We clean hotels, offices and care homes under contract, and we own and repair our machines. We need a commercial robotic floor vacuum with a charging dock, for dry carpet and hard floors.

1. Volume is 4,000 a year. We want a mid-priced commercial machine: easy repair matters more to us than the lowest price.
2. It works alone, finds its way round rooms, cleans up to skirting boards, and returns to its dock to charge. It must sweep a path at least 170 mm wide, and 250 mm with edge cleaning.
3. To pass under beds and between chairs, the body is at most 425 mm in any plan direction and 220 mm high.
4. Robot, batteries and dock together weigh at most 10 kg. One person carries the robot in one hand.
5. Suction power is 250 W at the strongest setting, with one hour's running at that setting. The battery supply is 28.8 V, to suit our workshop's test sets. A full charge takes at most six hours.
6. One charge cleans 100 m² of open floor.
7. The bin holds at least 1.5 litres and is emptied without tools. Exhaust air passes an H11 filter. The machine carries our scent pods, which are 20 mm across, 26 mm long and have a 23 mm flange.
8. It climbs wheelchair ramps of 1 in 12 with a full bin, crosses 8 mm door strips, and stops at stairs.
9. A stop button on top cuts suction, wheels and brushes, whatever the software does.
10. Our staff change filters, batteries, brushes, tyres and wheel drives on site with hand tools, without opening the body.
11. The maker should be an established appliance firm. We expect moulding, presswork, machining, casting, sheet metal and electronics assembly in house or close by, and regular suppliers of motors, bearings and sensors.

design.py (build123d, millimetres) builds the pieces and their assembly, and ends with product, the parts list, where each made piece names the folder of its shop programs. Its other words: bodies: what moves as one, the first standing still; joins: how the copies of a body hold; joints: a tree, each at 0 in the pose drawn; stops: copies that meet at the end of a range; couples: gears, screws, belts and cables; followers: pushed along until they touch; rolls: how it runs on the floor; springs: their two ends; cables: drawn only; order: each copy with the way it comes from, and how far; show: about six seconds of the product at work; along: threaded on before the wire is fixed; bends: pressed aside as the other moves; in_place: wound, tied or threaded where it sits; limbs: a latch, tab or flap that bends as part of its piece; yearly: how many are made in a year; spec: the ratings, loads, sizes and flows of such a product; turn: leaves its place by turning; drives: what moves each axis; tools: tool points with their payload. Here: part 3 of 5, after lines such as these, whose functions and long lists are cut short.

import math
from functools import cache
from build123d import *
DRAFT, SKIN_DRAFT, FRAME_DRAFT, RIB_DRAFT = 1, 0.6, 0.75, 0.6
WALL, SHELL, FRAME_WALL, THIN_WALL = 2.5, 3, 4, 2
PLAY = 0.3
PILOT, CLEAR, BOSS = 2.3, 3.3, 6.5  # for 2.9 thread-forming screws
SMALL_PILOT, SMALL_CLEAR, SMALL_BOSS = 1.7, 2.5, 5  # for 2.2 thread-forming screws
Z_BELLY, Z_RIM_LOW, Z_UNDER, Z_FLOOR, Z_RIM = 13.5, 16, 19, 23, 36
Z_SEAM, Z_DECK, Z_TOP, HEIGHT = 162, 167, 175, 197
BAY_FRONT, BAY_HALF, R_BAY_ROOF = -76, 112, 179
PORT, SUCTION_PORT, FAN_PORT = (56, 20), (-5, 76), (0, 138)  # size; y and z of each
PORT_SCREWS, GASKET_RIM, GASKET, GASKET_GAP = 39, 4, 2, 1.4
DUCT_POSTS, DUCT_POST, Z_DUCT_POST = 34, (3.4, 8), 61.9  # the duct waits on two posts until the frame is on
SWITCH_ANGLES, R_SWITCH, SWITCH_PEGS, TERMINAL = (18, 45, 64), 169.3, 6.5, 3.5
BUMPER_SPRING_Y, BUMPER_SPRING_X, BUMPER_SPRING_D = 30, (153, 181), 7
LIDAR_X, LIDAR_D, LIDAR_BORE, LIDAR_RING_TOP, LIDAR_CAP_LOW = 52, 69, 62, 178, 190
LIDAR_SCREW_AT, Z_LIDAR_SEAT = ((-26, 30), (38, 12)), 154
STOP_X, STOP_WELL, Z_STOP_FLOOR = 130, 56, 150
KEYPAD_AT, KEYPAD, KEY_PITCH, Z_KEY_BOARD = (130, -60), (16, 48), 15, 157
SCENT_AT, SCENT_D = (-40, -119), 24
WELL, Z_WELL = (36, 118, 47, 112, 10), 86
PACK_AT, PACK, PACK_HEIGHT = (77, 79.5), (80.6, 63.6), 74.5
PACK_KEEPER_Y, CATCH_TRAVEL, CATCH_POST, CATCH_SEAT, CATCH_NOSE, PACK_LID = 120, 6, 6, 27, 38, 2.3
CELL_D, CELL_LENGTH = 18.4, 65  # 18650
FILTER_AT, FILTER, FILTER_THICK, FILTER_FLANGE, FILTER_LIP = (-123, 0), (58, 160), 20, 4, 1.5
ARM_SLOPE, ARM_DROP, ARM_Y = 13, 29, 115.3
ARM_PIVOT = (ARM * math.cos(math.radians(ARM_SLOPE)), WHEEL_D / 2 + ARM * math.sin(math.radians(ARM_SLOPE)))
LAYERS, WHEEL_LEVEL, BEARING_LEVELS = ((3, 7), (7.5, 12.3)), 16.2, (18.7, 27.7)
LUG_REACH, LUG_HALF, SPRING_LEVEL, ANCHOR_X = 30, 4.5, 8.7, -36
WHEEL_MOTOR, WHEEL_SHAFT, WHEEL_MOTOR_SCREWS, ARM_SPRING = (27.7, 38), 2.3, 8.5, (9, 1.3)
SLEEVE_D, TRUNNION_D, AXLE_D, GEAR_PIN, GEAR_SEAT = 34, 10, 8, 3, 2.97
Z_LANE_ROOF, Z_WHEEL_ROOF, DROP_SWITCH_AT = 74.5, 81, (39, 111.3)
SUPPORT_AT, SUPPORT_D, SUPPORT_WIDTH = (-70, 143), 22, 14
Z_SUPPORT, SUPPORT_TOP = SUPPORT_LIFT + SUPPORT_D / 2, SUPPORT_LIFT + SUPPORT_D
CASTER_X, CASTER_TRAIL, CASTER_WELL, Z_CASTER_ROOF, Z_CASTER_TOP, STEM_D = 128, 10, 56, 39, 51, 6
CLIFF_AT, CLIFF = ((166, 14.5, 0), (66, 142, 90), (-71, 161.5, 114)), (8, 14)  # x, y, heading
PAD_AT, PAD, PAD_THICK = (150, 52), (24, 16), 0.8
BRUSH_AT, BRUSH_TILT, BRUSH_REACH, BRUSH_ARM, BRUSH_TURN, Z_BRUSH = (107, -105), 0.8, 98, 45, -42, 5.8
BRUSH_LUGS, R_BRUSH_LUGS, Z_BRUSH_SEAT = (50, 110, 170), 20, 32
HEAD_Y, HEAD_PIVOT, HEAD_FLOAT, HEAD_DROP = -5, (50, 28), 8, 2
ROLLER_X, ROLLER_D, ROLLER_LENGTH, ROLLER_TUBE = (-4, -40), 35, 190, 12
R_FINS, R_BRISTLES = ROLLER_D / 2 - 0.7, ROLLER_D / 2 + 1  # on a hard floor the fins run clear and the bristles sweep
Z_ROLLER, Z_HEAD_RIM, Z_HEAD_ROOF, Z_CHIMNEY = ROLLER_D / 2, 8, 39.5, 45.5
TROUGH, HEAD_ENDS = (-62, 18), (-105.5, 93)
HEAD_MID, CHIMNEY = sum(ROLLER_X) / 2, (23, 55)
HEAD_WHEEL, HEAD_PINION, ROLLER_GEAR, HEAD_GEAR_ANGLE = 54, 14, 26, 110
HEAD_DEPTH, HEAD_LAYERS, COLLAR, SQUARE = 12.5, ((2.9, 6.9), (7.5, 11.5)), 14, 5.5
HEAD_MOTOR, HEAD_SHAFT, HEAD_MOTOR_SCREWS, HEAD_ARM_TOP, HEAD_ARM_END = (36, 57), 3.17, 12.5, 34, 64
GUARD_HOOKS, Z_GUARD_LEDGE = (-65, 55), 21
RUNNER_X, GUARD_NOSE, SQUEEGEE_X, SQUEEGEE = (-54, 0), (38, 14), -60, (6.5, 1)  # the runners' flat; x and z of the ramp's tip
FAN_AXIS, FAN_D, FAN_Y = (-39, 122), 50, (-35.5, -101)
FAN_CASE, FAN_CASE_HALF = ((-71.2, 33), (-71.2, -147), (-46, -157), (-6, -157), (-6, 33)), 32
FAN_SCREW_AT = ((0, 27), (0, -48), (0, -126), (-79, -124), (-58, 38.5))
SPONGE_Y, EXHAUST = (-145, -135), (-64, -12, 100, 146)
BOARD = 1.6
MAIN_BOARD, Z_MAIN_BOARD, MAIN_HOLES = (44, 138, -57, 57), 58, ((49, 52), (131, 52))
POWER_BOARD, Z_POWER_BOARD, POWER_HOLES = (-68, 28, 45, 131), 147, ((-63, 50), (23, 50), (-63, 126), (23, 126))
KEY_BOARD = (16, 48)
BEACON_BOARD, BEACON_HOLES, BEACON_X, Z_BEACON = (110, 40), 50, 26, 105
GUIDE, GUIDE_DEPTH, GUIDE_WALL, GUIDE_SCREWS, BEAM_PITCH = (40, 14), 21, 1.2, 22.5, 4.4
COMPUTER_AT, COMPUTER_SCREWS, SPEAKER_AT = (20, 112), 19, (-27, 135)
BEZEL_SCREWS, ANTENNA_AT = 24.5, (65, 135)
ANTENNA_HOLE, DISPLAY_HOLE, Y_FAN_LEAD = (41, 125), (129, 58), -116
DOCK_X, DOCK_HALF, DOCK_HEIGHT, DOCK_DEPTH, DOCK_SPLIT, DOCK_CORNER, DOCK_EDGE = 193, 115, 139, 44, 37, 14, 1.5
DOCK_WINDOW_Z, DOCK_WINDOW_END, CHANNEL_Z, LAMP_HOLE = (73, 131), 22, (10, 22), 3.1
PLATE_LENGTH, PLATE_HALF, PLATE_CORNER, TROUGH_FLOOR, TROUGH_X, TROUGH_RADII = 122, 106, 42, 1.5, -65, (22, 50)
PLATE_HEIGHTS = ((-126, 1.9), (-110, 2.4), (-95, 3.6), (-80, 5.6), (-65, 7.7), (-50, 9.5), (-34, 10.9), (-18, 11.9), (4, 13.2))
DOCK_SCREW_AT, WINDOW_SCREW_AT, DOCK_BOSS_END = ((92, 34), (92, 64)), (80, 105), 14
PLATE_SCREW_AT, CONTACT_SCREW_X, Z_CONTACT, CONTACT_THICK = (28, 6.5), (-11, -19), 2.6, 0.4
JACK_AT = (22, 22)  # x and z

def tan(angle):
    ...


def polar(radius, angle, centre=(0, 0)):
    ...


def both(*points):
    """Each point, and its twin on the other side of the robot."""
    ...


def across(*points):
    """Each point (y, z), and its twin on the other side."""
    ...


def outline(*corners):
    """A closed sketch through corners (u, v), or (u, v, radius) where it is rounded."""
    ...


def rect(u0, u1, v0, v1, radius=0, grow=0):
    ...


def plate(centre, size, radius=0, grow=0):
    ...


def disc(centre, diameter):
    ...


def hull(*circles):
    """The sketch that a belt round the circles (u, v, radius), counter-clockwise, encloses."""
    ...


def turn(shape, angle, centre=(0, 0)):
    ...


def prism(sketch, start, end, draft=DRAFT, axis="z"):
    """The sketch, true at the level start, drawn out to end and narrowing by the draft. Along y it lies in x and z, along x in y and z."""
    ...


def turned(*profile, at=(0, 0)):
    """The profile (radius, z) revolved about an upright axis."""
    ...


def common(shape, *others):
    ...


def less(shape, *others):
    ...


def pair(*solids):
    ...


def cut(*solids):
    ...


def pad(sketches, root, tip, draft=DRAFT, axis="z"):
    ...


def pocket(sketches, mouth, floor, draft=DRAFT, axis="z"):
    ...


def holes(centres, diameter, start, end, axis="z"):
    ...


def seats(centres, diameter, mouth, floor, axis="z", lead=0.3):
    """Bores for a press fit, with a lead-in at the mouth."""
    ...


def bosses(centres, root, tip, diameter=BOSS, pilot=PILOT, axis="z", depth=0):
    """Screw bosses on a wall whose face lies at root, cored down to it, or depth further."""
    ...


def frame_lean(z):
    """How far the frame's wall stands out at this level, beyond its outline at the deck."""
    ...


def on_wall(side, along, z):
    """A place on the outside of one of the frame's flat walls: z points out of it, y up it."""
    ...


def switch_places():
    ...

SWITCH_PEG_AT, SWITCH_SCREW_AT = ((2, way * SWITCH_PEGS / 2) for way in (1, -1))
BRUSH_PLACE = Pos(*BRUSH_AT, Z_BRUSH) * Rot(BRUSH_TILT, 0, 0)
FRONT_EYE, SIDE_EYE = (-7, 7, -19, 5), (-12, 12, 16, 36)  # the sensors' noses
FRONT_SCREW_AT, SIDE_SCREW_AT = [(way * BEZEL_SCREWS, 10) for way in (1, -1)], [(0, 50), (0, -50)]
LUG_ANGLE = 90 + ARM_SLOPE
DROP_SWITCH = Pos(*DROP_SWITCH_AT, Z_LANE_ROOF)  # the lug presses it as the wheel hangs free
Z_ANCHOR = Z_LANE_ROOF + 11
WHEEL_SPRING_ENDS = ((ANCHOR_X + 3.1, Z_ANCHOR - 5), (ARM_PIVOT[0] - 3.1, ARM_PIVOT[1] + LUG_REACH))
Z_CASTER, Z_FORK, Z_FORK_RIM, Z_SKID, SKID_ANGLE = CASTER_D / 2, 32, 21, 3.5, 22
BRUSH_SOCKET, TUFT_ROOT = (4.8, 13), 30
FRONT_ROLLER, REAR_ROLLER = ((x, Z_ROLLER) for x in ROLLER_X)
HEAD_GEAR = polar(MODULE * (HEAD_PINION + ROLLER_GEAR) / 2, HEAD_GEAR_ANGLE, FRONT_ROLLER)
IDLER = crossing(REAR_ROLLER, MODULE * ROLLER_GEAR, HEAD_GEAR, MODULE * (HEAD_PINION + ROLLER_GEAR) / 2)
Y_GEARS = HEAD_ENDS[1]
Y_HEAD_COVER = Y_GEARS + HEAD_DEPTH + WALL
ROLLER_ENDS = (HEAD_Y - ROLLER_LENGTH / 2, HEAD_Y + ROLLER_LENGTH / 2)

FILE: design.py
def runner_sketch(inset=0):
    """The side of the runners that carry the head. The left one is a shoe under the gearbox."""
    (rear, front), (heel, toe) = TROUGH, RUNNER_X
    if inset:
        return outline((rear + 2.5, Z_HEAD_RIM), (heel + 1, inset, 4), (toe - 0.4, inset, 10), (front - 3.3, Z_HEAD_RIM))
    return outline((rear - 3, Z_HEAD_RIM), (rear - 3, Z_HEAD_RIM - WALL), (heel, 0, 6), (toe, 0, 12), (front + 1.5, Z_HEAD_RIM - 0.9), (front + 1.5, Z_HEAD_RIM))


def shoe_room():
    return common(prism(runner_sketch(WALL), 0, Y_HEAD_COVER + 5, 0, "y"), prism(rect(-99, 99, Y_GEARS - 0.4, Y_HEAD_COVER + 5), Z_HEAD_RIM, 0))


def guard_ramp(thickness):
    """The ramp that lifts the head over a sill; with a thickness below zero, the room under it."""
    (x, z), root = GUARD_NOSE, (TROUGH[1] + 3.3, Z_HEAD_RIM - WALL)
    return prism(outline(root, (x, z), (x, z + thickness * 0.6), (x - 2, z + thickness * 0.6), (root[0], root[1] + thickness)), HEAD_ENDS[0] + 2, Y_GEARS - 4, 0, "y")


def make_squeegee():
    """It closes the nozzle behind the bristles."""
    with BuildPart() as lip:
        with BuildSketch():
            Rectangle(SQUEEGEE[0], ROLLER_LENGTH)
        extrude(amount=SQUEEGEE[1])
    return lip.part


def make_guard():
    (rear, front), low = TROUGH, Z_HEAD_RIM - WALL
    mirrored = lambda solid: [solid, solid.mirror(Plane.YZ.offset(HEAD_MID))]
    x, z = front + 1.4, Z_GUARD_LEDGE
    hook = outline((x, low + 1), (x + 1.8, low + 1), (x + 1.4, z + 4), (x + 0.3, z + 4), (x - 1, z + 1.3), (x - 1, z + 0.8), (x, z - 0.2))
    with BuildPart() as guard:
        pad(rect(rear - 4.5, front + 4.5, HEAD_ENDS[0] - 2, Y_GEARS - 0.4, 3), Z_HEAD_RIM, low, 25)
        pocket(rect(ROLLER_X[1] - 17, ROLLER_X[0] + 16, *ROLLER_ENDS, 2), Z_HEAD_RIM, low)
        runner = lambda y0, y1: common(prism(runner_sketch(), -120, 120, 0, "y"), prism(rect(-99, 99, y0, y1), Z_HEAD_RIM, 0))
        add([runner(ROLLER_ENDS[0] - 3.4, ROLLER_ENDS[0] - 0.2), less(runner(ROLLER_ENDS[1] + 0.2, Y_HEAD_COVER), shoe_room()), guard_ramp(WALL)])
        groove = (SQUEEGEE_X, SQUEEGEE_X + SQUEEGEE[1])
        pad(rect(groove[0] - 1.4, groove[1] + 1.4, ROLLER_ENDS[0] - 1, ROLLER_ENDS[1] + 1), low, low - 1.5, 5)
        pocket(rect(*groove, ROLLER_ENDS[0] - 0.1, ROLLER_ENDS[1] + 0.1), low - 1.5, SQUEEGEE[0], 0)
        pad([rect(x - 6, x + 6, y, y + 1.6) for x in ROLLER_X for y in (HEAD_ENDS[0] + 0.4, Y_GEARS - 2.1)], Z_HEAD_RIM, Z_ROLLER - COLLAR / 2 - 0.1)
        for y in GUARD_HOOKS:
            add(mirrored(common(prism(hook, y - 6, y + 6, 0, "y"), prism(rect(0, 40, y - 5, y + 5), low, z + 5))))
        cut(*guard_windows())
    return guard.part


def guard_windows():
    """The core reaches through these to form the barbs."""
    x, z = TROUGH[1] + 1.4, Z_GUARD_LEDGE
    ramp = prism(outline((x - 3, 0), (x + 1, 0), (x + 1, z - 1.2), (x - 3, z + 2.8)), -100, 100, 0, "y")
    pins = [common(prism(rect(x - 1.5, x, y - 5.1, y + 5.1), z + 0.8, Z_HEAD_RIM - WALL, -RIB_DRAFT), ramp) for y in GUARD_HOOKS]
    return pins + [pin.mirror(Plane.YZ.offset(HEAD_MID)) for pin in pins]


# A roller's core is a square tube, which takes the torque from its plug to its sleeve.
TUBE_WALL, TUBE_CORNER, PLUG_FLANGE = 1.5, 2, 2.5
TUBE_BORE, TUBE_LENGTH = ROLLER_TUBE - 2 * TUBE_WALL, ROLLER_LENGTH - 2 * PLUG_FLANGE


def make_roller_tube():
    with BuildPart() as tube:
        with BuildSketch():
            RectangleRounded(ROLLER_TUBE, ROLLER_TUBE, TUBE_CORNER)
            RectangleRounded(TUBE_BORE, TUBE_BORE, TUBE_CORNER - TUBE_WALL, mode=Mode.SUBTRACT)
        extrude(amount=TUBE_LENGTH)
    return tube.part


def round_section(lobe, count, radius):
    """The corners of an extruded section: a lobe (radial, sideways) repeated round a sleeve of that radius."""
    corners = []
    for k in range(count):
        start = 360 * k / count
        corners += [tuple(Vector(*point).rotate(Axis.Z, start))[:2] for point in lobe]
        spread = math.degrees(math.atan2(lobe[-1][1], lobe[-1][0]))
        corners += [polar(radius, start + spread + (360 / count - 2 * spread) * step / 5) for step in range(1, 5)]
    return corners


FIN_SECTION = round_section([(10.4, -1.3), (R_FINS, -0.7), (R_FINS, 0.7), (10.4, 1.3)], 6, 10.5)
STRIP_SECTION = round_section([(9.4, -3.4), (13, -3), (13, -1.5), (10, -1.5), (10, 1.5), (13, 1.5), (13, 3), (9.4, 3.4)], 4, 10)


def square_bore(size):
    half = size / 2
    return [tuple(Vector(*point).rotate(Axis.Z, 90 * k))[:2] for k in range(4) for point in ((half, half - 1), (half - 1, half))]


FIN_BORE, STRIP_BORE = square_bore(ROLLER_TUBE - 0.6), square_bore(ROLLER_TUBE + 0.2)


def sleeve(section, bore):
    with BuildPart() as part:
        with BuildSketch():
            Polygon(*section, align=None)
            Polygon(*bore, align=None, mode=Mode.SUBTRACT)
        extrude(amount=TUBE_LENGTH)
    return part.part


def make_fin_sleeve():
    return sleeve(FIN_SECTION, FIN_BORE)


def make_bristle_sleeve():
    return sleeve(STRIP_SECTION, STRIP_BORE)


def roller_plug():
    add(turned((0, 0), (6, 0), (12.9, 1.2), (13, PLUG_FLANGE), (0, PLUG_FLANGE)))
    pad(plate((0, 0), (TUBE_BORE, TUBE_BORE), 1, -0.05), PLUG_FLANGE, 9, RIB_DRAFT)


def make_drive_plug():
    with BuildPart() as plug:
        roller_plug()
        pocket(plate((0, 0), (SQUARE + 0.45, SQUARE + 0.45)), 0, 7.2, RIB_DRAFT)
    return plug.part


def make_idle_plug():
    with BuildPart() as plug:
        roller_plug()
        seats([(0, 0)], GEAR_PIN - 0.05, 0, 7.2)
    return plug.part


COLLAR_FLANGE = 1.3


def make_collar():
    with BuildPart() as collar:
        pad(plate((0, 0), (COLLAR + 3, COLLAR + 3), 1), COLLAR_FLANGE, 0)
        pad(plate((0, 0), (COLLAR, COLLAR), 1), COLLAR_FLANGE, 6, RIB_DRAFT)
        seats([(0, 0)], 9.91, 0, 4.2)  # seat of a 623 bearing
        holes([(0, 0)], 7, 4.2, 4.8)
    return collar.part


def make_felt_seal():
    with BuildPart() as seal:
        with BuildSketch():
            Circle(9)
            Circle(4, mode=Mode.SUBTRACT)
        extrude(amount=1)
    return seal.part


# Level, and how far it stands out: its cuffs are stretched over the head's chimney and the duct's collar, and bonded there, on the bench.
BELLOWS = ((Z_HEAD_ROOF + 0.5, -0.25), (Z_CHIMNEY, -0.25), (52, 7), (58, -0.25), (62.2, -0.25), (63, -0.25))


def bellows_form(grow, lead_in=0):
    return Solid.make_loft([plate((HEAD_MID, HEAD_Y), CHIMNEY, 4, out + grow + lead_in * (z == BELLOWS[-1][0])).outer_wire().translate((0, 0, z)) for z, out in BELLOWS], True)


def make_bellows():
    with BuildPart() as bellows:
        add(bellows_form(1.3))
        cut(bellows_form(0, 0.7))
    return bellows.part


# ---------------------------------------------------------------- air path

DUCT_PLACE, DUCT_LENGTH, DUCT_COLLAR = on_wall("bay", *SUCTION_PORT), 69, 7.5
DUCT_FACE = -FRAME_WALL - GASKET_GAP
DUCT_MOUTH = BAY_FRONT - frame_lean(SUCTION_PORT[1]) - HEAD_MID


def duct_mouth():
    return prism(plate((0, DUCT_MOUTH), (CHIMNEY[1] - 5, CHIMNEY[0] - 5), 2), -PORT[1] / 2 + 2, -PORT[1], 0, "y")


def make_suction_duct():
    start, screws, seat = DUCT_FACE, [(way * PORT_SCREWS, 0) for way in (1, -1)], Z_DUCT_POST + 0.1 - SUCTION_PORT[1]
    with BuildPart() as duct:
        pad(plate((0, 0), PORT, 0.5, WALL), start, start - DUCT_LENGTH, RIB_DRAFT)
        pad(rect(-PORT_SCREWS - 5, PORT_SCREWS + 5, seat - 2.5, PORT[1] / 2 + 3.5, 3), start, start - WALL)
        pocket([rect(way * DUCT_POSTS - DUCT_POST[1] / 2, way * DUCT_POSTS + DUCT_POST[1] / 2, seat - 4, seat) for way in (1, -1)], start, start - WALL, 0)
        for end in (-FRAME_WALL, start - 8):  # the bosses stop on the wall, and set the gasket's squeeze
            pad([disc(at, BOSS) for at in screws], start, end, RIB_DRAFT)
        pad(plate((0, DUCT_MOUTH), CHIMNEY[::-1], 4), -PORT[1] / 2 - 1, -PORT[1] / 2 - DUCT_COLLAR, DRAFT, "y")
        pocket(plate((0, 0), PORT, 1), start, start - DUCT_LENGTH + WALL, RIB_DRAFT)
        seats(screws, PILOT, -FRAME_WALL, start - 8, lead=0.6)
        cut(duct_mouth())
    return duct.part


def fan_case_form(way, inset=0):
    ways = ((1, -1), (1, 0.65), (0.2, 1), (-1, 1), (-1, -1))
    plan = outline(*((x + u * inset, y + v * inset, 4 - inset) for (x, y), (u, v) in zip(FAN_CASE, ways)))
    return prism(plan, FAN_AXIS[1], FAN_AXIS[1] + way * (FAN_CASE_HALF - inset), RIB_DRAFT)


RING_D, RING_LIP, RING_LENGTH = FAN_D + 5, 2.5, 10


def fan_case_half(way):
    """The walls that the halves share: cradles and stops for the fan's rings, ribs for the sponge, and the outlet."""
    z, end = FAN_AXIS[1], FAN_AXIS[1] + way * (FAN_CASE_HALF - 1)
    rib = lambda y0, y1, x0=FAN_CASE[0][0] + 1.5, x1=FAN_CASE[-1][0] - 1.5: prism(rect(x0, x1, y0, y1), z, end, -RIB_DRAFT)
    add(fan_case_form(way))
    toward = ((-6, 0), (-6, 0), (-6, 0), (7, 0), (0, -6))
    pad([hull((sx, sy, 4.5), (sx + u, sy + v, 4.5)) for (sx, sy), (u, v) in zip(FAN_SCREW_AT, toward)], z, z + way * WALL)
    cut(fan_case_form(way, WALL))
    for y, out in zip(FAN_Y, (1, -1)):
        stop, cradle = y + out * (RING_LIP + 0.1), y - out * 4
        add([less(rib(stop, stop + out * 1.8), prism(disc(FAN_AXIS, FAN_D - 7), y - 10, y + 10, 0, "y")),
             less(rib(cradle, cradle - out * 1.8), prism(disc(FAN_AXIS, RING_D - 0.6), y - 10, y + 10, 0, "y"))])
    add([rib(y, y + out * 1.5, edge, edge + inward * 6) for y, out in zip(SPONGE_Y, (-1, 1)) for edge, inward in ((FAN_CASE[0][0] + 1.5, 1), (FAN_CASE[-1][0] - 1.5, -1))][1:])
    pocket(rect(EXHAUST[0], EXHAUST[1], -170, SPONGE_Y[0] - 2), z, EXHAUST[2] if way < 0 else EXHAUST[3])
    holes([(Y_FAN_LEAD, z)], 7, -12, 0, "x")
    holes(FAN_SCREW_AT, CLEAR, z, z + way * WALL)


def fan_inlet():
    return prism(plate(FAN_PORT, PORT, 4), FAN_CASE[0][0] + 4, FAN_CASE[0][0] - 4, 0, "x")


def make_lower_fan_case():
    with BuildPart() as case:
        fan_case_half(-1)
        # ribs on the walls end in tongues, which lead the upper half on
        z, (rear, _), (front, end) = FAN_AXIS[1], FAN_CASE[0], FAN_CASE[-1]
        tongues = [((x + way * (WALL + 1.1), y), (-way, 0)) for x, way in ((rear, 1), (front, -1)) for y in (10, -70)] + [((FAN_AXIS[0], end - WALL - 1.1), (0, 1))]
        pad([plate((x + u, y + v), (2 + 2 * abs(u), 2 + 2 * abs(v))) for (x, y), (u, v) in tongues], z, z - FAN_CASE_HALF + 1, -RIB_DRAFT)
        pad([plate(at, (2, 2)) for at, _ in tongues], z, z + 2.5, 8)
    return case.part


def make_upper_fan_case():
    with BuildPart() as case:
        fan_case_half(1)
        cut(fan_inlet())
        holes([SCENT_AT], SCENT_D + 0.2, FAN_AXIS[1] + FAN_CASE_HALF - WALL, Z_DECK)
    return case.part


def make_fan_ring():
    with BuildPart() as ring:
        add(turned((FAN_D / 2 - 4, -RING_LIP), (RING_D / 2, -RING_LIP), (RING_D / 2, RING_LENGTH - RING_LIP), (FAN_D / 2 - 0.5, RING_LENGTH - RING_LIP), (FAN_D / 2 - 0.5, 0), (FAN_D / 2 - 4, 0)))
    return ring.part


def make_vent_sponge():
    with BuildPart() as sponge:
        with BuildSketch():
            RectangleRounded(FAN_CASE[-1][0] - FAN_CASE[0][0] - 2 * WALL - 0.4, 2 * (FAN_CASE_HALF - WALL), 1)
        extrude(amount=SPONGE_Y[1] - SPONGE_Y[0])
    return sponge.part


def make_scent_holder():
    r, depth = SCENT_D / 2, 28
    with BuildPart() as holder:
        add(turned((0, -depth), (r - 0.5, -depth, 1.5), (r, -WALL), (r, 0), (r + 3, 0), (r + 2.9, 1.8), (r - 1.7, 1.8), (r - 2.2, 1.8 - depth), (0, 1.8 - depth)))
        pocket([plate((0, y), (13, 2.2), 1) for y in (-4.5, 0, 4.5)], 1.8 - depth, -depth, 0)
    return holder.part


# ---------------------------------------------------------------- packs

PACK_TOP, CATCH = PACK_HEIGHT + PACK_LID, (12, 3.9)


def make_pack_case():
    with BuildPart() as case:
        pad(plate((0, 0), PACK, 9.6), PACK_HEIGHT, 0, FRAME_DRAFT)
        pocket(plate((0, 0), PACK, 9.6, -THIN_WALL), PACK_HEIGHT, THIN_WALL, FRAME_DRAFT)
        pocket(plate((0, 0), (31, 15), 1), THIN_WALL, 0, 0)
    return case.part


def make_pack_lid():
    with BuildPart() as lid:
        pad(plate((0, 0), PACK, 9.6), PACK_HEIGHT, PACK_TOP)
        pad(plate((0, 0), PACK, 9.6, -THIN_WALL - 0.1), PACK_HEIGHT, PACK_HEIGHT - 2)
        pocket(plate((0, 0), PACK, 9.6, -THIN_WALL - 1.7), PACK_HEIGHT - 2, PACK_HEIGHT)
        pad([plate((0, y), (72, 1.4)) for y in (-9, 9)], PACK_HEIGHT, PACK_HEIGHT - 2)
        # guides for the catch, and a ridge to lift the pack by
        pad([rect(way * (CATCH[0] / 2 + 0.2), way * (CATCH[0] / 2 + 1.8), -2, 30) for way in (1, -1)], PACK_TOP, PACK_TOP + 3)
        pad(plate((0, -16), (44, 2.2), 1), PACK_TOP, PACK_TOP + 8)
        bosses([(0, CATCH_POST)], PACK_TOP, PACK_TOP + CATCH[1] + 0.2, 5.9, depth=PACK_LID)
    return lid.part


def make_pack_catch():
    half, thick, post = CATCH[0] / 2, CATCH[1], CATCH_POST
    with BuildPart() as catch:
        pad(outline((0, 0), (CATCH_NOSE - 3.5, 0), (CATCH_NOSE, thick - 1), (CATCH_NOSE, thick), (0, thick)), -half, half, 0, "x")
        pad(rect(-half, half, post + CATCH_TRAVEL + 4.2, CATCH_SEAT + 2), thick, thick + 1.5, 0)
        pad(rect(-half, half, CATCH_SEAT - 1, CATCH_SEAT + 2), thick + 1.5, thick + 4.5, 0)
        pocket(rect(-3.15, 3.15, post - 3, post + 3 + CATCH_TRAVEL, 2.5), 0, thick, 0)
        pocket(rect(-2, 2, post, CATCH_SEAT), 0, thick, 0)
    return catch.part


# ---------------------------------------------------------------- contacts and boards

def strip_section(path, thickness, radius):
    """Sheet along a centre line, with that radius inside each bend."""
    points, sides = [Vector(*point) for point in path], []
    ways = [(b - a).normalized() for a, b in zip(points, points[1:])]
    for hand in (1, -1):
        corners = []
        for k, point in enumerate(points):
            before, after = ways[max(k - 1, 0)], ways[min(k, len(ways) - 1)]
            middle = (before + after).normalized()
            corner = point + Vector(-middle.Y, middle.X) * (hand * thickness / 2 / middle.dot(after))
            bend = before.cross(after).Z * hand
            corners.append((corner.X, corner.Y, 0 if abs(bend) < 1e-9 else radius if bend > 0 else radius + thickness))
        sides.append(corners)
    return outline(*sides[0], *sides[1][::-1])


PAD_PATH = [(u * (PAD[0] - PAD_THICK) / 2, v) for u, v in ((-1, 17), (-1, -PAD_THICK / 2), (1, -PAD_THICK / 2), (1, 2.4))]
PAD_TAB, PAD_SHOULDER, PAD_BEND, PAD_DETENT = 6.3, 5, 0.8, (1.65, 4.2)  # a 6.3 x 0.8 tab of DIN 46244, with its detent hole this far from the tip
CONTACT_TOP = Z_BELLY - PAD_THICK - CONTACT_THICK / 2
CONTACT_PATH = [(CONTACT_SCREW_X[0] + 5, Z_CONTACT + CONTACT_THICK / 2), (-36, Z_CONTACT + CONTACT_THICK / 2), (-40, CONTACT_TOP), (-52, CONTACT_TOP), (-60.5, 6)]
CONTACT_WIDTH, CONTACT_BEND, CAP_WALL = 12, 1.6, 1.6


def make_charging_pad():
    with BuildPart() as sheet:
        pad(strip_section(PAD_PATH, PAD_THICK, PAD_BEND), -PAD[1] / 2, PAD[1] / 2, 0, "y")
        pocket([rect(-PAD[0], 0, way * PAD_TAB / 2, way * PAD[1]) for way in (1, -1)], PAD_SHOULDER, 20, 0)
        tip = PAD_PATH[0][1]
        pocket([outline((way * (PAD_TAB / 2 - 1), tip), (way * PAD_TAB / 2, tip - 1), (way * PAD_TAB / 2, tip)) for way in (1, -1)], -PAD[0], 0, 0, "x")
        holes([(0, tip - PAD_DETENT[1])], PAD_DETENT[0], -PAD[0], 0, "x")
    return sheet.part


def make_dock_contact():
    with BuildPart() as leaf:
        pad(strip_section(CONTACT_PATH, CONTACT_THICK, CONTACT_BEND), -CONTACT_WIDTH / 2, CONTACT_WIDTH / 2, 0, "y")
        holes([(x, 0) for x in CONTACT_SCREW_X], SMALL_CLEAR, 0, 5)
    return leaf.part


def make_contact_cap():
    """The black block that a dock contact is wrapped over."""
    _, root, heel, toe, tip = CONTACT_PATH
    arch, half = strip_section([root, heel, toe, tip], 2 * CAP_WALL + CONTACT_THICK, 0.2), CONTACT_WIDTH / 2
    top, low = CONTACT_TOP + CONTACT_THICK / 2 - 0.15, tip[1] + 0.6
    with BuildPart() as cap:
        pad(outline((root[0] + 0.3, root[1]), (heel[0] + 0.3, top, 2), (toe[0] - 0.2, top, 2), (tip[0] - 0.2, tip[1]), (tip[0], root[1])), -half - CAP_WALL - 0.2, half + CAP_WALL + 0.2, 0, "y")
        add(prism(rect(-80, 0, -half - CAP_WALL - 0.2, half + CAP_WALL + 0.2), low, top + 1), mode=Mode.INTERSECT)
        # the strip lies in a bed on top, and it is cored out from below
        bed = strip_section(CONTACT_PATH, CONTACT_THICK, CONTACT_BEND)
        pocket([bed, bed.translate((0, 0.3)), bed.translate((0, 0.6)), bed.translate((0.3, 0.3))], -half - 0.1, half + 0.1, 0, "y")
        cut(common(prism(outline((root[0] - 1.8, root[1]), (heel[0] - 1.2, top - 2), (toe[0] + 0.6, top - 2), (tip[0] + 3, tip[1])), -20, 20, 0, "y"), prism(rect(-80, 0, -half, half), low, top)))
    return cap.part


def bare_board(bounds, centres, hole=3.2):
    with BuildPart() as board:
        with BuildSketch():
            add(rect(*bounds))
            with Locations(*centres):
                Circle(hole / 2, mode=Mode.SUBTRACT)
        extrude(amount=BOARD)
    return board.part


# The power board hangs with its parts downward, so its own y runs the other way.
POWER_BOUNDS, POWER_BOARD_HOLES = (*POWER_BOARD[:2], -POWER_BOARD[3], -POWER_BOARD[2]), [(x, -y) for x, y in POWER_HOLES]
KEY_BOUNDS, KEY_HOLES = (-KEY_BOARD[0] / 2, KEY_BOARD[0] / 2, -KEY_BOARD[1] / 2, KEY_BOARD[1] / 2), both((0, KEY_PITCH / 2))
BEACON_BOUNDS, BEACON_BOARD_HOLES = (-BEACON_BOARD[0] / 2, BEACON_BOARD[0] / 2, -BEACON_BOARD[1] / 2, BEACON_BOARD[1] / 2), across((BEACON_HOLES, 0))
GUIDE_HOLES = across((GUIDE_SCREWS, 0))


# The middle of each socket on its board, and the angle of its row. The frame's leads end in the main board's two front rows, behind the hatches.
MAIN_SOCKETS = {"roller": (51, 7, 90), "left wheel": (68, 40, 0), "right wheel": (68, -40, 0), "left rim": (114, 52, 0), "right rim": (114, -52, 0), "side brush": (98, -52, 0),
                "supply": (125, 39, 90), "link": (126, 15, 90), "bin sensor": (126, -10, 90), "display": (134, 41, 90), "dock receiver": (134, 28.5, 90), "front sensor": (134, 16, 90),
                "lidar": (134, 5.5, 90), "computer": (134, -10, 90), "keys": (134, -26.5, 90), "wall sensor": (134, -38.5, 90)}
POWER_SOCKETS = {"packs": (6, -118, 180), "fan": (-61, -115, 0), "fan control": (-64, -76, 90), "main": (-62, -101, 90), "link": (-41, -49, 0), "pack sense": (-64, -63, 90),
                 "pads": (22, -62, 90), "stop": (23, -103, 90), "switch": (23, -112, 90)}
KEY_SOCKET, BEACON_SOCKETS = (0, 20.4, 180), {"jack": (-8, -14, 0), "contacts": (9, -14, 0), "lamp": (12, 15, 0)}

def make_main_board():
    return bare_board(MAIN_BOARD, both(*MAIN_HOLES))


def make_power_board():
    return bare_board(POWER_BOUNDS, POWER_BOARD_HOLES)


def make_key_board():
    return bare_board(KEY_BOUNDS, KEY_HOLES, 2.4)


def make_beacon_board():
    return bare_board(BEACON_BOUNDS, BEACON_BOARD_HOLES + GUIDE_HOLES)


def make_beam_guide():
    """The wall between its cells shades each lamp from the other side: both codes are seen only within 4 degrees of the dock's centre line."""
    with BuildPart() as guide:
        pad(plate((0, 0), GUIDE, 1.5), 0, GUIDE_DEPTH, RIB_DRAFT)
        pad([hull((u, v, BOSS / 2), (u * 0.9, v, 1.5)) for u, v in GUIDE_HOLES], 0, 9, RIB_DRAFT)
        pocket([rect(way * GUIDE_WALL / 2, way * (GUIDE[0] / 2 - 1.6), 1.6 - GUIDE[1] / 2, GUIDE[1] / 2 - 1.6, 0.5) for way in (1, -1)], GUIDE_DEPTH, 0, RIB_DRAFT)
        pocket([disc(at, PILOT + 0.15) for at in GUIDE_HOLES], 0, 9, RIB_DRAFT)
    return guide.part


# ---------------------------------------------------------------- dock

def tower_form(inset=0):
    half, end = DOCK_HALF - inset, DOCK_SPLIT + bool(inset)
    front = half - DOCK_SPLIT * tan(DRAFT)
    plan = outline((end, -half), (end, half), (inset, front, DOCK_CORNER - inset), (inset, -front, DOCK_CORNER - inset))
    form = common(prism(plan, -5, DOCK_HEIGHT + 5, 0), prism(rect(-150, 150, inset, DOCK_HEIGHT - inset), end, -1, SKIN_DRAFT, "x"))
    return form if inset else form.fillet(DOCK_EDGE, form.faces().sort_by(Axis.Z)[-1].edges().sort_by(Axis.X)[:-1])


def window_band(inset=0):
    low, top, end = DOCK_WINDOW_Z[0] + inset, DOCK_WINDOW_Z[1] - inset, DOCK_WINDOW_END - inset / 4
    return prism(outline((-2, low - 0.3), (end, low, 5), (end, top, 5), (-2, top + 0.3)), -120, 120, 0, "y")


def make_dock_tower():
    with BuildPart() as tower:
        add(tower_form())
        cut(tower_form(WALL))
        cut(window_band())
        bosses(across(*DOCK_SCREW_AT), WALL, DOCK_BOSS_END, axis="x")
        holes(across(PLATE_SCREW_AT), CLEAR, 0, WALL, "x")
        holes(across((PAD_AT[1], PLATE_SCREW_AT[1] - 0.5)), 4, 0, WALL, "x")  # for the contacts' leads
        holes([(DOCK_WINDOW_END, 0)], LAMP_HOLE, DOCK_HEIGHT - 4, DOCK_HEIGHT)
    return tower.part


def make_dock_window():
    with BuildPart() as window:
        add(tower_form())
        cut(tower_form(WALL))
        add(window_band(0.15), mode=Mode.INTERSECT)
        bosses(across(WINDOW_SCREW_AT), WALL, DOCK_BOSS_END, axis="x")
    return window.part


def back_form():
    plan = outline((DOCK_SPLIT, -DOCK_HALF), (DOCK_DEPTH, 0.2 - DOCK_HALF, 4), (DOCK_DEPTH, DOCK_HALF - 0.2, 4), (DOCK_SPLIT, DOCK_HALF))
    form = common(prism(plan, -5, DOCK_HEIGHT + 5, 0), prism(rect(-150, 150, 0, DOCK_HEIGHT), DOCK_SPLIT, DOCK_DEPTH, DRAFT, "x"))
    return form.fillet(DOCK_EDGE, form.faces().sort_by(Axis.Z)[-1].edges().sort_by(Axis.X)[1:])


def make_dock_back():
    inner, screws = DOCK_DEPTH - WALL, across(*DOCK_SCREW_AT, WINDOW_SCREW_AT)
    channel, socket = lambda grow: rect(-130, 130, *CHANNEL_Z, grow=grow), lambda grow: plate((0, JACK_AT[1]), (44, 26), 4, grow)
    with BuildPart() as back:
        add(back_form())
        room = prism(rect(-DOCK_HALF, DOCK_HALF, 0, DOCK_HEIGHT, grow=-WALL - PLAY), DOCK_SPLIT, inner, DRAFT, "x")
        cut(less(room, prism(channel(WALL), DOCK_DEPTH, DOCK_SPLIT - 1, DRAFT, "x")))
        # screw wells, the plug's pocket and the board's bosses
        pad([disc(at, 11.5) for at in screws], inner + 0.5, DOCK_BOSS_END, DRAFT, "x")
        pad(socket(WALL), inner + 0.5, JACK_AT[0] - WALL, DRAFT, "x")
        pocket([disc(at, 7.6) for at in screws], DOCK_DEPTH, DOCK_BOSS_END + WALL, DRAFT, "x")
        pocket(socket(0), DOCK_DEPTH, JACK_AT[0], DRAFT, "x")
        pocket(channel(0), DOCK_DEPTH, DOCK_SPLIT + WALL, DRAFT, "x")
        holes(screws, CLEAR, DOCK_BOSS_END, DOCK_DEPTH, "x")
        holes([(0, JACK_AT[1])], 8.2, JACK_AT[0] - WALL, JACK_AT[0], "x")
        bosses(across((BEACON_HOLES, Z_BEACON)), inner, BEACON_X, axis="x")
    return back.part


@cache
def plate_crown(drop=0):
    """All that lies under the plate's top: it rises to the tower, falls to the sides and has a trough for the caster."""
    ease = lambda t: (lambda s: s * s * (3 - 2 * s))(min(max(t, 0), 1))

    def height(x, y, middle):
        crown = 1.8 + (middle - 1.8) * (1 - 0.42 * (y / PLATE_HALF) ** 2)
        return crown + (TROUGH_FLOOR - crown) * ease((TROUGH_RADII[1] - math.hypot(max(x - TROUGH_X, 0), y)) / (TROUGH_RADII[1] - TROUGH_RADII[0]))

    ridge = Edge.make_spline(list(PLATE_HEIGHTS)).positions([k / 40 for k in range(41)])
    grid = [[Vector(at.X, y, height(at.X, y, at.Y) - drop) for y in range(-112, 113, 4)] for at in ridge]
    return Solid.extrude(Face.make_surface_from_array_of_points(grid, tol=0.05), (0, 0, -20))


def plate_sketch(inset=0):
    front, half, corner = inset - PLATE_LENGTH, PLATE_HALF - inset, PLATE_CORNER - inset
    return outline((-inset, -half), (-inset, half), (front, half, corner), (front, -half, corner))


def contact_slots():
    return pair(prism(rect(-62, -35, PAD_AT[1] - 8.5, PAD_AT[1] + 8.5, 1), 15, 2))


def make_dock_plate():
    y, z = PLATE_SCREW_AT
    with BuildPart() as base:
        pad(plate_sketch(), 0, 15)
        add(plate_crown(), mode=Mode.INTERSECT)
        # hollow behind, with bosses for the tower's screws and the contacts
        side = PLATE_HALF - SHELL
        room = common(prism(outline((-84, 42, 2), (-50, y + 3.2, 2), (-WALL, y + 3.2, 2), (-WALL, side, 2), (-84, side, 2)), 0, 15), plate_crown(THIN_WALL))
        middle = common(prism(rect(-36, -WALL, -y + 3.2, y - 3.2, 2), 0, 15), plate_crown(THIN_WALL))
        bank = [(-14, 45, 2), (-58, 45), (-58, 31, 2), (-42, 14, 6), (-38, 4, 6)]
        flank = common(prism(outline(*bank, *((u, -v, *r) for u, v, *r in bank[::-1])), 0, 15), plate_crown(THIN_WALL))
        cut(*pair(room), middle, flank)
        contacts = [(x, side * PAD_AT[1]) for x in CONTACT_SCREW_X for side in (1, -1)]
        pad([disc(at, SMALL_BOSS) for at in contacts], Z_CONTACT + CONTACT_THICK, 10.2, -RIB_DRAFT)
        holes(contacts, SMALL_PILOT, 0, 9.7)
        cut(*contact_slots())
        # the trough is open along the caster's lane, so that the robot stands level in the dock
        pocket(rect(-PLATE_LENGTH - 5, CASTER_X - CASTER_TRAIL - DOCK_X + 9, -SUPPORT_WIDTH / 2 - 0.5, SUPPORT_WIDTH / 2 + 0.5, 3), 3, 0)
        holes(across(PLATE_SCREW_AT), PILOT, 0, -10, "x")
        holes(across((PAD_AT[1], z - 0.5)), 4, 0, -WALL - 1, "x")
    return base.part


# ---------------------------------------------------------------- bought parts

def round_part(*profile):
    with BuildPart() as part:
        add(turned(*profile))
    return part.part


def pan_screw(diameter, length, head, height, point=0):
    tip = [(0.3, -length), (diameter / 2, point - length)] if point else [(diameter / 2 - 0.3, -length), (diameter / 2, 0.3 - length)]
    with BuildPart() as screw:
        add(turned((0, -length), *tip, (diameter / 2, 0), (head / 2, 0), (head / 2, height * 0.55), (head / 3.1, height), (0, height)))
        pocket([plate((0, 0), size) for size in ((head / 2, 0.7), (0.7, head / 2))], height, height * 0.4, 0)
    return screw.part


def tapping_screw(diameter, length):
    return pan_screw(diameter, length, round(1.9 * diameter, 1), round(0.83 * diameter, 1), 0.8 * diameter)


def countersunk_screw(diameter, length, head, height):
    with BuildPart() as screw:
        add(turned((0, -length), (0.3, -length), (diameter / 2, 0.8 * diameter - length), (diameter / 2, -height), (head / 2, (head - diameter) / 2 - height), (head / 2, 0), (0, 0)))
        pocket([plate((0, 0), size) for size in ((head / 2, 0.7), (0.7, head / 2))], 0, -1.2, 0)
    return screw.part


def dowel(diameter, length):
    r, lead = diameter / 2, diameter / 10
    return round_part((0, 0), (r - lead, 0), (r, lead), (r, length - lead), (r - lead, length), (0, length))


def ring(bore, outside, width):
    return round_part((bore / 2, 0), (outside / 2, 0), (outside / 2, width), (bore / 2, width))


def e_clip(groove, outside, thickness):
    with BuildPart() as clip:
        add(ring(groove, outside, thickness))
        pocket(rect(0, outside, -0.43 * groove, 0.43 * groove), 0, thickness, 0)
    return clip.part


def hexagon_nut(bore, flats, height):
    with BuildPart() as nut:
        with BuildSketch():
            RegularPolygon(flats / 2, 6, major_radius=False)
            Circle(bore / 2, mode=Mode.SUBTRACT)
        extrude(amount=height)
    return nut.part


def barbs(half_length, half_width, level, way=1, middle=0):
    """Two snap barbs on a bought part's ends, which catch at that level."""
    barb = prism(outline((half_length - 0.5, level), (half_length + 0.6, level), (half_length - 0.5, level + way * 1.1)), middle - half_width, middle + half_width, 0, "y")
    add([barb, barb.mirror(Plane.YZ)])


def motor_can(diameter, length, shaft, pilot, screws, thread):
    r, bore = diameter / 2, shaft / 2 + 0.05
    add(turned((bore, WALL), (pilot / 2, WALL), (pilot / 2, 0), (r, 0, 1), (r, 3 - length), (r - 0.6, 3 - length), (r - 0.6, -length), (bore, -length)))
    holes(screws, thread, 0, -5)


WHEEL_MOTOR_HOLES, HEAD_MOTOR_TAPS = both((0, WHEEL_MOTOR_SCREWS)), [(way * HEAD_MOTOR_SCREWS, 0) for way in (1, -1)]


def make_wheel_motor():
    length = WHEEL_MOTOR[1]
    with BuildPart() as motor:
        motor_can(*WHEEL_MOTOR, WHEEL_SHAFT, 10, WHEEL_MOTOR_HOLES, 2.5)
        add(ring(8, 26, 3).translate((0, 0, -length - 3)))  # the Hall board and its socket
        pad(plate((-10.5, 0), (4, 13)), -length - 3, -length - 8, 0)
    return motor.part


def make_wheel_rotor():
    back = -WHEEL_MOTOR[1] - 4
    return round_part((0, back - 3), (7, back - 3), (7, back), (WHEEL_SHAFT / 2, back), (WHEEL_SHAFT / 2, LAYERS[0][1] + 0.2), (0, LAYERS[0][1] + 0.2))


def make_roller_motor():
    with BuildPart() as motor:
        motor_can(*HEAD_MOTOR, HEAD_SHAFT, 13, HEAD_MOTOR_TAPS, 3)
        pad([plate((way * 12, 0), (0.6, 4)) for way in (1, -1)], -HEAD_MOTOR[1], -HEAD_MOTOR[1] - 4, 0)
    return motor.part


def make_roller_rotor():
    return round_part((0, -HEAD_MOTOR[1] - 1), (HEAD_SHAFT / 2, -HEAD_MOTOR[1] - 1), (HEAD_SHAFT / 2, HEAD_LAYERS[1][1] + 0.2), (0, HEAD_LAYERS[1][1] + 0.2))


def make_brush_motor():
    seat, lugs = Z_BRUSH_SEAT - Z_BRUSH, [polar(R_BRUSH_LUGS, angle) for angle in BRUSH_LUGS]
    with BuildPart() as motor:
        add(turned((4.05, 18.2), (15, 18.2, 2), (15, 33), (12.2, 33), (12.2, 62, 1), (0, 62), (0, 28), (4.05, 28)))
        pad([turn(rect(13, R_BRUSH_LUGS + 4, -4, 4, 2), angle) for angle in BRUSH_LUGS], seat, seat + 2, 0)
        holes(lugs, CLEAR, seat, seat + 2)
    return motor.part


def make_brush_shaft():
    with BuildPart() as shaft:
        pad(disc((0, 0), 8), BRUSH_SOCKET[1] + 0.3, 27.8, 0)
        pad(plate((0, 0), (5.9, 5.9), 0.8), BRUSH_SOCKET[0], BRUSH_SOCKET[1] + 0.3, 0)
        holes([(0, 0)], 3, BRUSH_SOCKET[0], BRUSH_SOCKET[0] + 8)
    return shaft.part


def make_fan_motor():
    r, length = FAN_D / 2, FAN_Y[0] - FAN_Y[1]
    with BuildPart() as fan:
        add(turned((13, 0), (r, 0), (r, length), (r - 3, length), (r - 2, 7), (13, 2)))
        add(turned((2.05, 15), (15, 15), (15, length), (0, length), (0, 50), (2.05, 50)))
        pad([turn(rect(14, r - 1, -0.7, 0.7), 72 * k) for k in range(5)], 16, 40, 0)
    return fan.part


def make_fan_impeller():
    with BuildPart() as impeller:
        add(turned((0, 4), (3, 4), (7, 12), (20, 12), (20, 13.5), (2, 13.5), (2, 49.8), (0, 49.8)))
        pad([turn(outline((6, 0), (13, 3), (17, 10), (16.2, 10.2), (12.4, 3.7), (6, 0.9)), 40 * k) for k in range(9)], 7, 12, 0)
    return impeller.part


def make_lidar_base():
    screws, (rear, front), motor = both(*LIDAR_SCREW_AT), LIDAR_SCREW_AT, (-43, 0)
    with BuildPart() as lidar:
        pad(hull((*motor, 12.5), (rear[0], -rear[1], 5), (0, 0, 33), (front[0], -front[1], 5), (*front, 5), (0, 0, 33), (*rear, 5)), Z_LIDAR_SEAT - WALL, Z_LIDAR_SEAT, 0)
        pad([disc((0, 0), 56)], Z_LIDAR_SEAT, Z_DECK + 2, 0)
        pad(disc(motor, 24), Z_LIDAR_SEAT - WALL, Z_LIDAR_SEAT - 24, 0)
        pad(plate((4, 0), (44, 36), 3), Z_LIDAR_SEAT - WALL, Z_LIDAR_SEAT - 9, 0)
        # the motor's pulley and the round belt
        pad(disc(motor, 10), Z_LIDAR_SEAT, Z_LIDAR_SEAT + 3, 0)
        add(less(prism(hull((*motor, 6.4), (0, 0, 29.4)), Z_LIDAR_SEAT + 1, Z_LIDAR_SEAT + 2.5, 0), prism(hull((*motor, 4.9), (0, 0, 27.9)), Z_LIDAR_SEAT, Z_DECK, 0)))
        holes([(0, 0)], 30.1, Z_LIDAR_SEAT + 3, Z_DECK + 2)
        holes(screws, CLEAR, Z_LIDAR_SEAT - WALL, Z_LIDAR_SEAT)
    return lidar.part


def make_lidar_head():
    with BuildPart() as head:
        add(turned((0, Z_LIDAR_SEAT + 3.1), (15, Z_LIDAR_SEAT + 3.1), (15, Z_DECK + 2.3), (28.5, Z_DECK + 2.3), (28, LIDAR_CAP_LOW + 1, 2), (0, LIDAR_CAP_LOW + 1)))
        z = (LIDAR_RING_TOP + LIDAR_CAP_LOW) / 2
        pocket([disc((10, z), 9), disc((-12, z), 6)], -30, -21, 0, "y")
    return head.part


def make_stop_switch():
    with BuildPart() as switch:
        add(turned((0, -38), (10.5, -38), (10.5, -14), (11, -14), (11, 0), (14.5, 0), (14.5, 8), (8.05, 8), (8.05, -2), (0, -2)))
        pad(rect(10, 12.7, -1.5, 1.5), 0, -2.5, 0)  # its key
    return switch.part


def make_stop_button():
    top = Z_TOP - 0.5 - Z_STOP_FLOOR
    with BuildPart() as button:
        add(turned((0, 2), (8, 2), (8, 12), (17, 12), (20, 14.5), (20, top - 2.2, 2.5), (9, top, 30), (0, top)))
        pocket([disc(polar(20.6, 15 * k), 2.4) for k in range(24)], 13, top - 3.5, 0)
    return button.part


def make_power_switch():
    with BuildPart() as switch:
        add(turned((0, -22), (7.4, -22), (8.5, -FRAME_WALL - 0.05), (7.95, -FRAME_WALL - 0.05), (7.95, 0), (9, 0), (9, 1.5), (6, 1.5), (6, 5.2), (0, 5.2)))
    return switch.part


SWITCH_HEIGHT, LEVER_PIVOT, LEVER_LENGTH, LEVER_SWING = 5.8, (6.1, -5.4), 13, 19


def make_microswitch():
    with BuildPart() as switch:
        pad(rect(0, 6.5, -6.4, 6.4), 0, SWITCH_HEIGHT, 0)
        pad([plate((v, SWITCH_HEIGHT / 2), (0.9, 0.4)) for v in (-5.08, 0, 5.08)], 0, -TERMINAL, 0, "x")
        holes([SWITCH_PEG_AT, SWITCH_SCREW_AT], 2, 0, SWITCH_HEIGHT)
        pocket([rect(LEVER_PIVOT[0] - 0.15, 7, LEVER_PIVOT[1], 7), disc(LEVER_PIVOT, 1)], 0.95, SWITCH_HEIGHT - 0.95, 0)
        holes([LEVER_PIVOT], 0.56, 0, SWITCH_HEIGHT)
    return switch.part


def make_switch_lever():
    with BuildPart() as lever:
        x, y = LEVER_PIVOT
        pad(turn(rect(x - 0.15, x + 0.15, y, y + LEVER_LENGTH), -LEVER_SWING, LEVER_PIVOT), 1, SWITCH_HEIGHT - 1, 0)
        pad(disc(LEVER_PIVOT, 0.5), 0.2, SWITCH_HEIGHT - 0.2, 0)
    return lever.part


def make_cliff_sensor():
    with BuildPart() as sensor:
        pad(plate((0, 0), CLIFF), -FRAME_WALL - 2, 0, 0)
        pad(plate((0, 0), CLIFF, 1, 1), 0, 8, 0)
        barbs(CLIFF[0] / 2, 3, -FRAME_WALL - 0.05, -1)
        holes(both((0, 3.5)), 5, -FRAME_WALL - 2, -FRAME_WALL - 1)
    return sensor.part


def make_front_sensor():
    with BuildPart() as sensor:
        pad(plate((0, FRONT_SCREW_AT[0][1]), (2 * BEZEL_SCREWS + 7, 10), 2), -FRAME_WALL, -FRAME_WALL - 2, 0)
        pad(plate((0, sum(FRONT_EYE[2:]) / 2), (36, 34), 3), -FRAME_WALL, -20, 0)
        pad(rect(*FRONT_EYE, 1), -FRAME_WALL, THIN_WALL + 1, 0)
        holes([(0, -1), (0, -13)], 8, THIN_WALL + 1, 1)
        holes(FRONT_SCREW_AT, CLEAR, -FRAME_WALL, -FRAME_WALL - 2)
    return sensor.part


def make_wall_sensor():
    _, u1, v0, v1 = SIDE_EYE
    with BuildPart() as sensor:
        pad(rect(*SIDE_EYE, 1, 3), -FRAME_WALL, -14, 0)
        add(common(prism(rect(*SIDE_EYE, 1), -FRAME_WALL, 12, 0), prism(outline((v0, -5), (v1, -5), (v1, 10), (v1 - 5, 10), (v0, 4)), -20, 20, 0, "x")))
        pocket([rect(way * 1.5, way * 9, v0 + 4, v1 - 7) for way in (1, -1)], 12, 3, 0)
        barbs(u1, 4, 0.05, middle=(v0 + v1) / 2)
    return sensor.part


def make_dock_receiver():
    with BuildPart() as receiver:
        pad(plate((0, 0), (34, 12), 1), -FRAME_WALL, -FRAME_WALL - 4, 0)
        pad(plate((0, 0), (29.8, 7.8), 1), -FRAME_WALL, 8, 0)
        pocket([plate((x, 0), (7.5, 5.5)) for x in (-9.3, 0, 9.3)], 8, 2, 0)
        barbs(14.9, 2.5, 0.05)
    return receiver.part


def make_bin_sensor():
    with BuildPart() as sensor:
        pad(plate((0, 0), (14, 7)), -FRAME_WALL, -FRAME_WALL - 3, 0)
        pad(plate((0, 0), (9.8, 4.8), 0.5), -FRAME_WALL, 2, 0)
        barbs(4.9, 1.5, 0.05)
    return sensor.part


COMPUTER_HOLES = [(way * COMPUTER_SCREWS, 0) for way in (1, -1)]


def make_computer():
    with BuildPart() as computer:
        pad(plate((0, 0), (50, 44), 2), -FRAME_WALL, -FRAME_WALL - 9, 0)
        pad([plate((x, 0), (1.2, 40)) for x in range(-20, 21, 5)], -FRAME_WALL - 9, -FRAME_WALL - 13, 0)
        holes(COMPUTER_HOLES, 3, -FRAME_WALL, -FRAME_WALL - 6)
    return computer.part


def make_speaker():
    return round_part((0, -11), (7, -11), (7, -8), (14, -5.5), (14, -FRAME_WALL), (12, -FRAME_WALL), (0, -6))


def slab(length, width, thickness):
    with BuildPart() as part:
        Box(length, width, thickness, align=(Align.CENTER, Align.CENTER, Align.MIN))
    return part.part


BLADES = (-9, -4.5, 0, 9)  # the poles outside and the thermistor between them; uneven, so that a pack goes in one way only


def make_pack_connector():
    with BuildPart() as connector:
        pad(plate((0, 0), (30, 14), 1), -FRAME_WALL, -FRAME_WALL - 5, 0)
        pad(plate((0, 0), (25.8, 9.8)), -FRAME_WALL, 1.1, 0)
        barbs(12.9, 3, 0.02)
        pad([plate((x, 0), (0.8, 7)) for x in BLADES], 1.1, 6.2, 0)
    return connector.part


def make_cell_block():
    cells = [((i - 1.5) * CELL_D, (j - 1) * CELL_D) for i in range(4) for j in range(3)]
    with BuildPart() as block_:
        pad(plate((0, 0), (4 * CELL_D, 3 * CELL_D), CELL_D / 2), THIN_WALL, 6.5, 0)
        pad(plate((0, 0), (29, 13)), 1.3, THIN_WALL, 0)
        pad([disc(cell, CELL_D - 0.2) for cell in cells], 6.5, 6.5 + CELL_LENGTH, 0)
        pad(plate((0, 0), (3.5 * CELL_D, 2.5 * CELL_D), 4), 6.5 + CELL_LENGTH, PACK_HEIGHT - 2, 0)
        pocket([plate((x, 0), (0.8, 7.4)) for x in BLADES], 1.3, 6.4, 0)
    return block_.part


FILTER_SUNK = 5


def make_filter():
    """It lifts out on the clean side; the lid's ribs hold its flange on the gasket."""
    half, top = FILTER[0] / 2, FILTER_THICK - FILTER_SUNK
    with BuildPart() as cassette:
        pad(plate((0, 0), FILTER, 2), -FILTER_SUNK, top, 0)
        pad(plate((0, 0), FILTER, 2, FILTER_FLANGE), 0, FILTER_LIP, 0)
        pocket(plate((0, 0), FILTER, 2, -1.6), -FILTER_SUNK, top, 0)
        first, count = 1 - FILTER[1] / 2, 34
        folds = [(first - 2 * first * k / count, 2.5 - FILTER_SUNK + (FILTER_THICK - 5) * (k % 2)) for k in range(count + 1)]
        pad(outline(*folds, *((y, z + 2.5) for y, z in folds[::-1])), 1 - half, half - 1, 0, "x")
        pad(plate((0, 0), (FILTER[0], 2)), top - 1, top + 8, 0)  # its grip
    return cassette.part


def make_mesh_filter():
    """It pushes into the cassette's frame, and keeps hair and fluff off the pleats."""
    with BuildPart() as screen:
        pad(plate((0, 0), FILTER, 2), 0, -4, 0)
        pad(plate((0, 0), FILTER, 2, -1.57), 0, 2, 0)
        pocket(plate((0, 0), FILTER, 2, -3), 2, -3.7, 0)
        pad([plate((0, y), (FILTER[0] - 2, 1.5)) for y in (-40, 0, 40)], -4, -2, 0)
    return screen.part


def make_scent_pod():
    return round_part((0, -22), (8.5, -22), (9, -4), (10.1, -4), (10.1, 1.8), (11.5, 1.8), (11.5, 4), (0, 4))


def make_bristle_strip():
    with BuildPart() as strip:
        pad(outline((10, -1.45), (13, -1.45), (13, -1), (R_BRISTLES, -1.5), (R_BRISTLES, 1.5), (13, 1), (13, 1.45), (10, 1.45)), 0, TUBE_LENGTH, 0)
        pocket([rect(13.5, 20, z, z + 1.5) for z in range(5, int(TUBE_LENGTH) - 4, 6)], -3, 3, 0, "y")
    return strip.part


def make_jack():
    return round_part((0, -13), (3.25, -13), (3.25, -8), (4, -8), (4, 0), (5, 0), (5, 2), (2.8, 2), (2.8, -7), (1, -7), (1, 0), (0, 0))


def make_lamp():
    with BuildPart() as lamp:
        add(turned((0, 0), (1.9, 0), (1.9, 1), (1.5, 1), (1.5, 5.15, 1.4), (0, 5.15)))
        pad(plate((0, 0), (3, 0.5)), 0, -4, 0)
    return lamp.part


# ---------------------------------------------------------------- where the pieces stand

SIDES = {"left": 1, "right": -1}
UP, DOWN, FORWARD, BACK, LEFT, RIGHT = (0, 0, 1), (0, 0, -1), (1, 0, 0), (-1, 0, 0), (0, 1, 0), (0, -1, 0)
HERE, OVER = Location(), Rot(180, 0, 0)


def along_y(at, y, way=1, heading=0):
    """A place at (x, z) whose own z points across the robot, and whose own x is raised by the heading."""
    x, z = polar(1, heading)
    return Plane((at[0], y, at[1]), x_dir=(x, 0, z), z_dir=(0, way, 0)).location


def along_x(x, at, way=1):
    return Plane((x, *at), x_dir=(0, way, 0), z_dir=(way, 0, 0)).location


def above(points, z, base=HERE):
    return [base * Pos(*at, z) for at in points]


def below(points, z, base=HERE):
    return [place * OVER for place in above(points, z, base)]


def meshing(driver, driver_teeth, heading, driven, driven_teeth):
    """The heading at which a gear meshes with its driver."""
    line = math.degrees(math.atan2(driven[1] - driver[1], driven[0] - driver[0]))
    return line + 180 - (180 - (line - heading) * driver_teeth) / driven_teeth


LIDAR, CASTER, DOCK, STOP = Pos(LIDAR_X, 0, 0), Pos(CASTER_X, 0, 0), Pos(DOCK_X, 0, 0), Pos(STOP_X, 0, Z_STOP_FLOOR)
ARMS = [along_y(ARM_PIVOT, side * ARM_Y, side, 180 + ARM_SLOPE) for side in SIDES.values()]
PACKS = [Location((PACK_AT[0], side * PACK_AT[1], Z_WELL), 90 - 90 * side) for side in SIDES.values()]
CARRIERS = [along_y((CASTER_X - CASTER_TRAIL, Z_CASTER), 0)] + [along_y((SUPPORT_AT[0], Z_SUPPORT), side * SUPPORT_AT[1], side) for side in SIDES.values()]
SWITCHES = switch_places() + [DROP_SWITCH, Pos(DROP_SWITCH_AT[0], -DROP_SWITCH_AT[1], Z_LANE_ROOF + SWITCH_HEIGHT) * OVER]
BRUSH = BRUSH_PLACE * Rot(0, 0, BRUSH_TURN)
FAN = along_y(FAN_AXIS, FAN_Y[0], -1)
COMPUTER, BEACON = on_wall("left", *COMPUTER_AT), along_x(DOCK_X + BEACON_X, (0, Z_BEACON), -1)
MAIN, POWER, KEYS = Pos(0, 0, Z_MAIN_BOARD), Pos(0, 0, Z_POWER_BOARD) * OVER, Pos(*KEYPAD_AT, Z_KEY_BOARD - BOARD)
JACK = along_x(DOCK_X + JACK_AT[0], (0, JACK_AT[1]))
IDLER_HEADING = meshing(HEAD_GEAR, HEAD_PINION, 90, IDLER, ROLLER_GEAR)
ROLLER_HEADINGS = {FRONT_ROLLER: meshing(HEAD_GEAR, HEAD_PINION, 90, FRONT_ROLLER, ROLLER_GEAR), REAR_ROLLER: meshing(IDLER, ROLLER_GEAR, IDLER_HEADING, REAR_ROLLER, ROLLER_GEAR)}
Y_COLLAR, Y_CASE_COLLAR = ROLLER_ENDS[0] - 1.2, ROLLER_ENDS[1] + 1.2
Z_BUMPER_SPRING = Z_FLOOR + BUMPER_SPRING_D / 2


def spring_ends(side):
    return [Vector(x, side * (ARM_Y + SPRING_LEVEL), z) for x, z in WHEEL_SPRING_ENDS]


def on_arms(x, z):
    return [arm * Pos(x, 0, z) for arm in ARMS]


def on_rollers(y, way, turning=True):
    return [along_y(at, y, way, heading * turning) for at, heading in ROLLER_HEADINGS.items()]


def hooks(lift):
    """The ends of the wheel springs, where a screw holds a washer."""
    lug = polar(LUG_REACH, LUG_ANGLE)
    return {**{f"{name} lug": above([(lug[0], side * lug[1])], SPRING_LEVEL + 4.3 + lift, arm) for (name, side), arm in zip(SIDES.items(), ARMS)},
            "anchors": above(both((ANCHOR_X, ARM_Y + SPRING_LEVEL)), Z_ANCHOR + lift)}


def catch_posts(lift):
    return {f"{name} catch": above([(0, CATCH_POST)], PACK_TOP + CATCH[1] + 0.2 + lift, pack) for name, pack in zip(SIDES, PACKS)}


def for_arms(use, points, z):
    return {f"{name} {use}": above(points, z, arm) for name, arm in zip(SIDES, ARMS)}


WASHER = 0.5
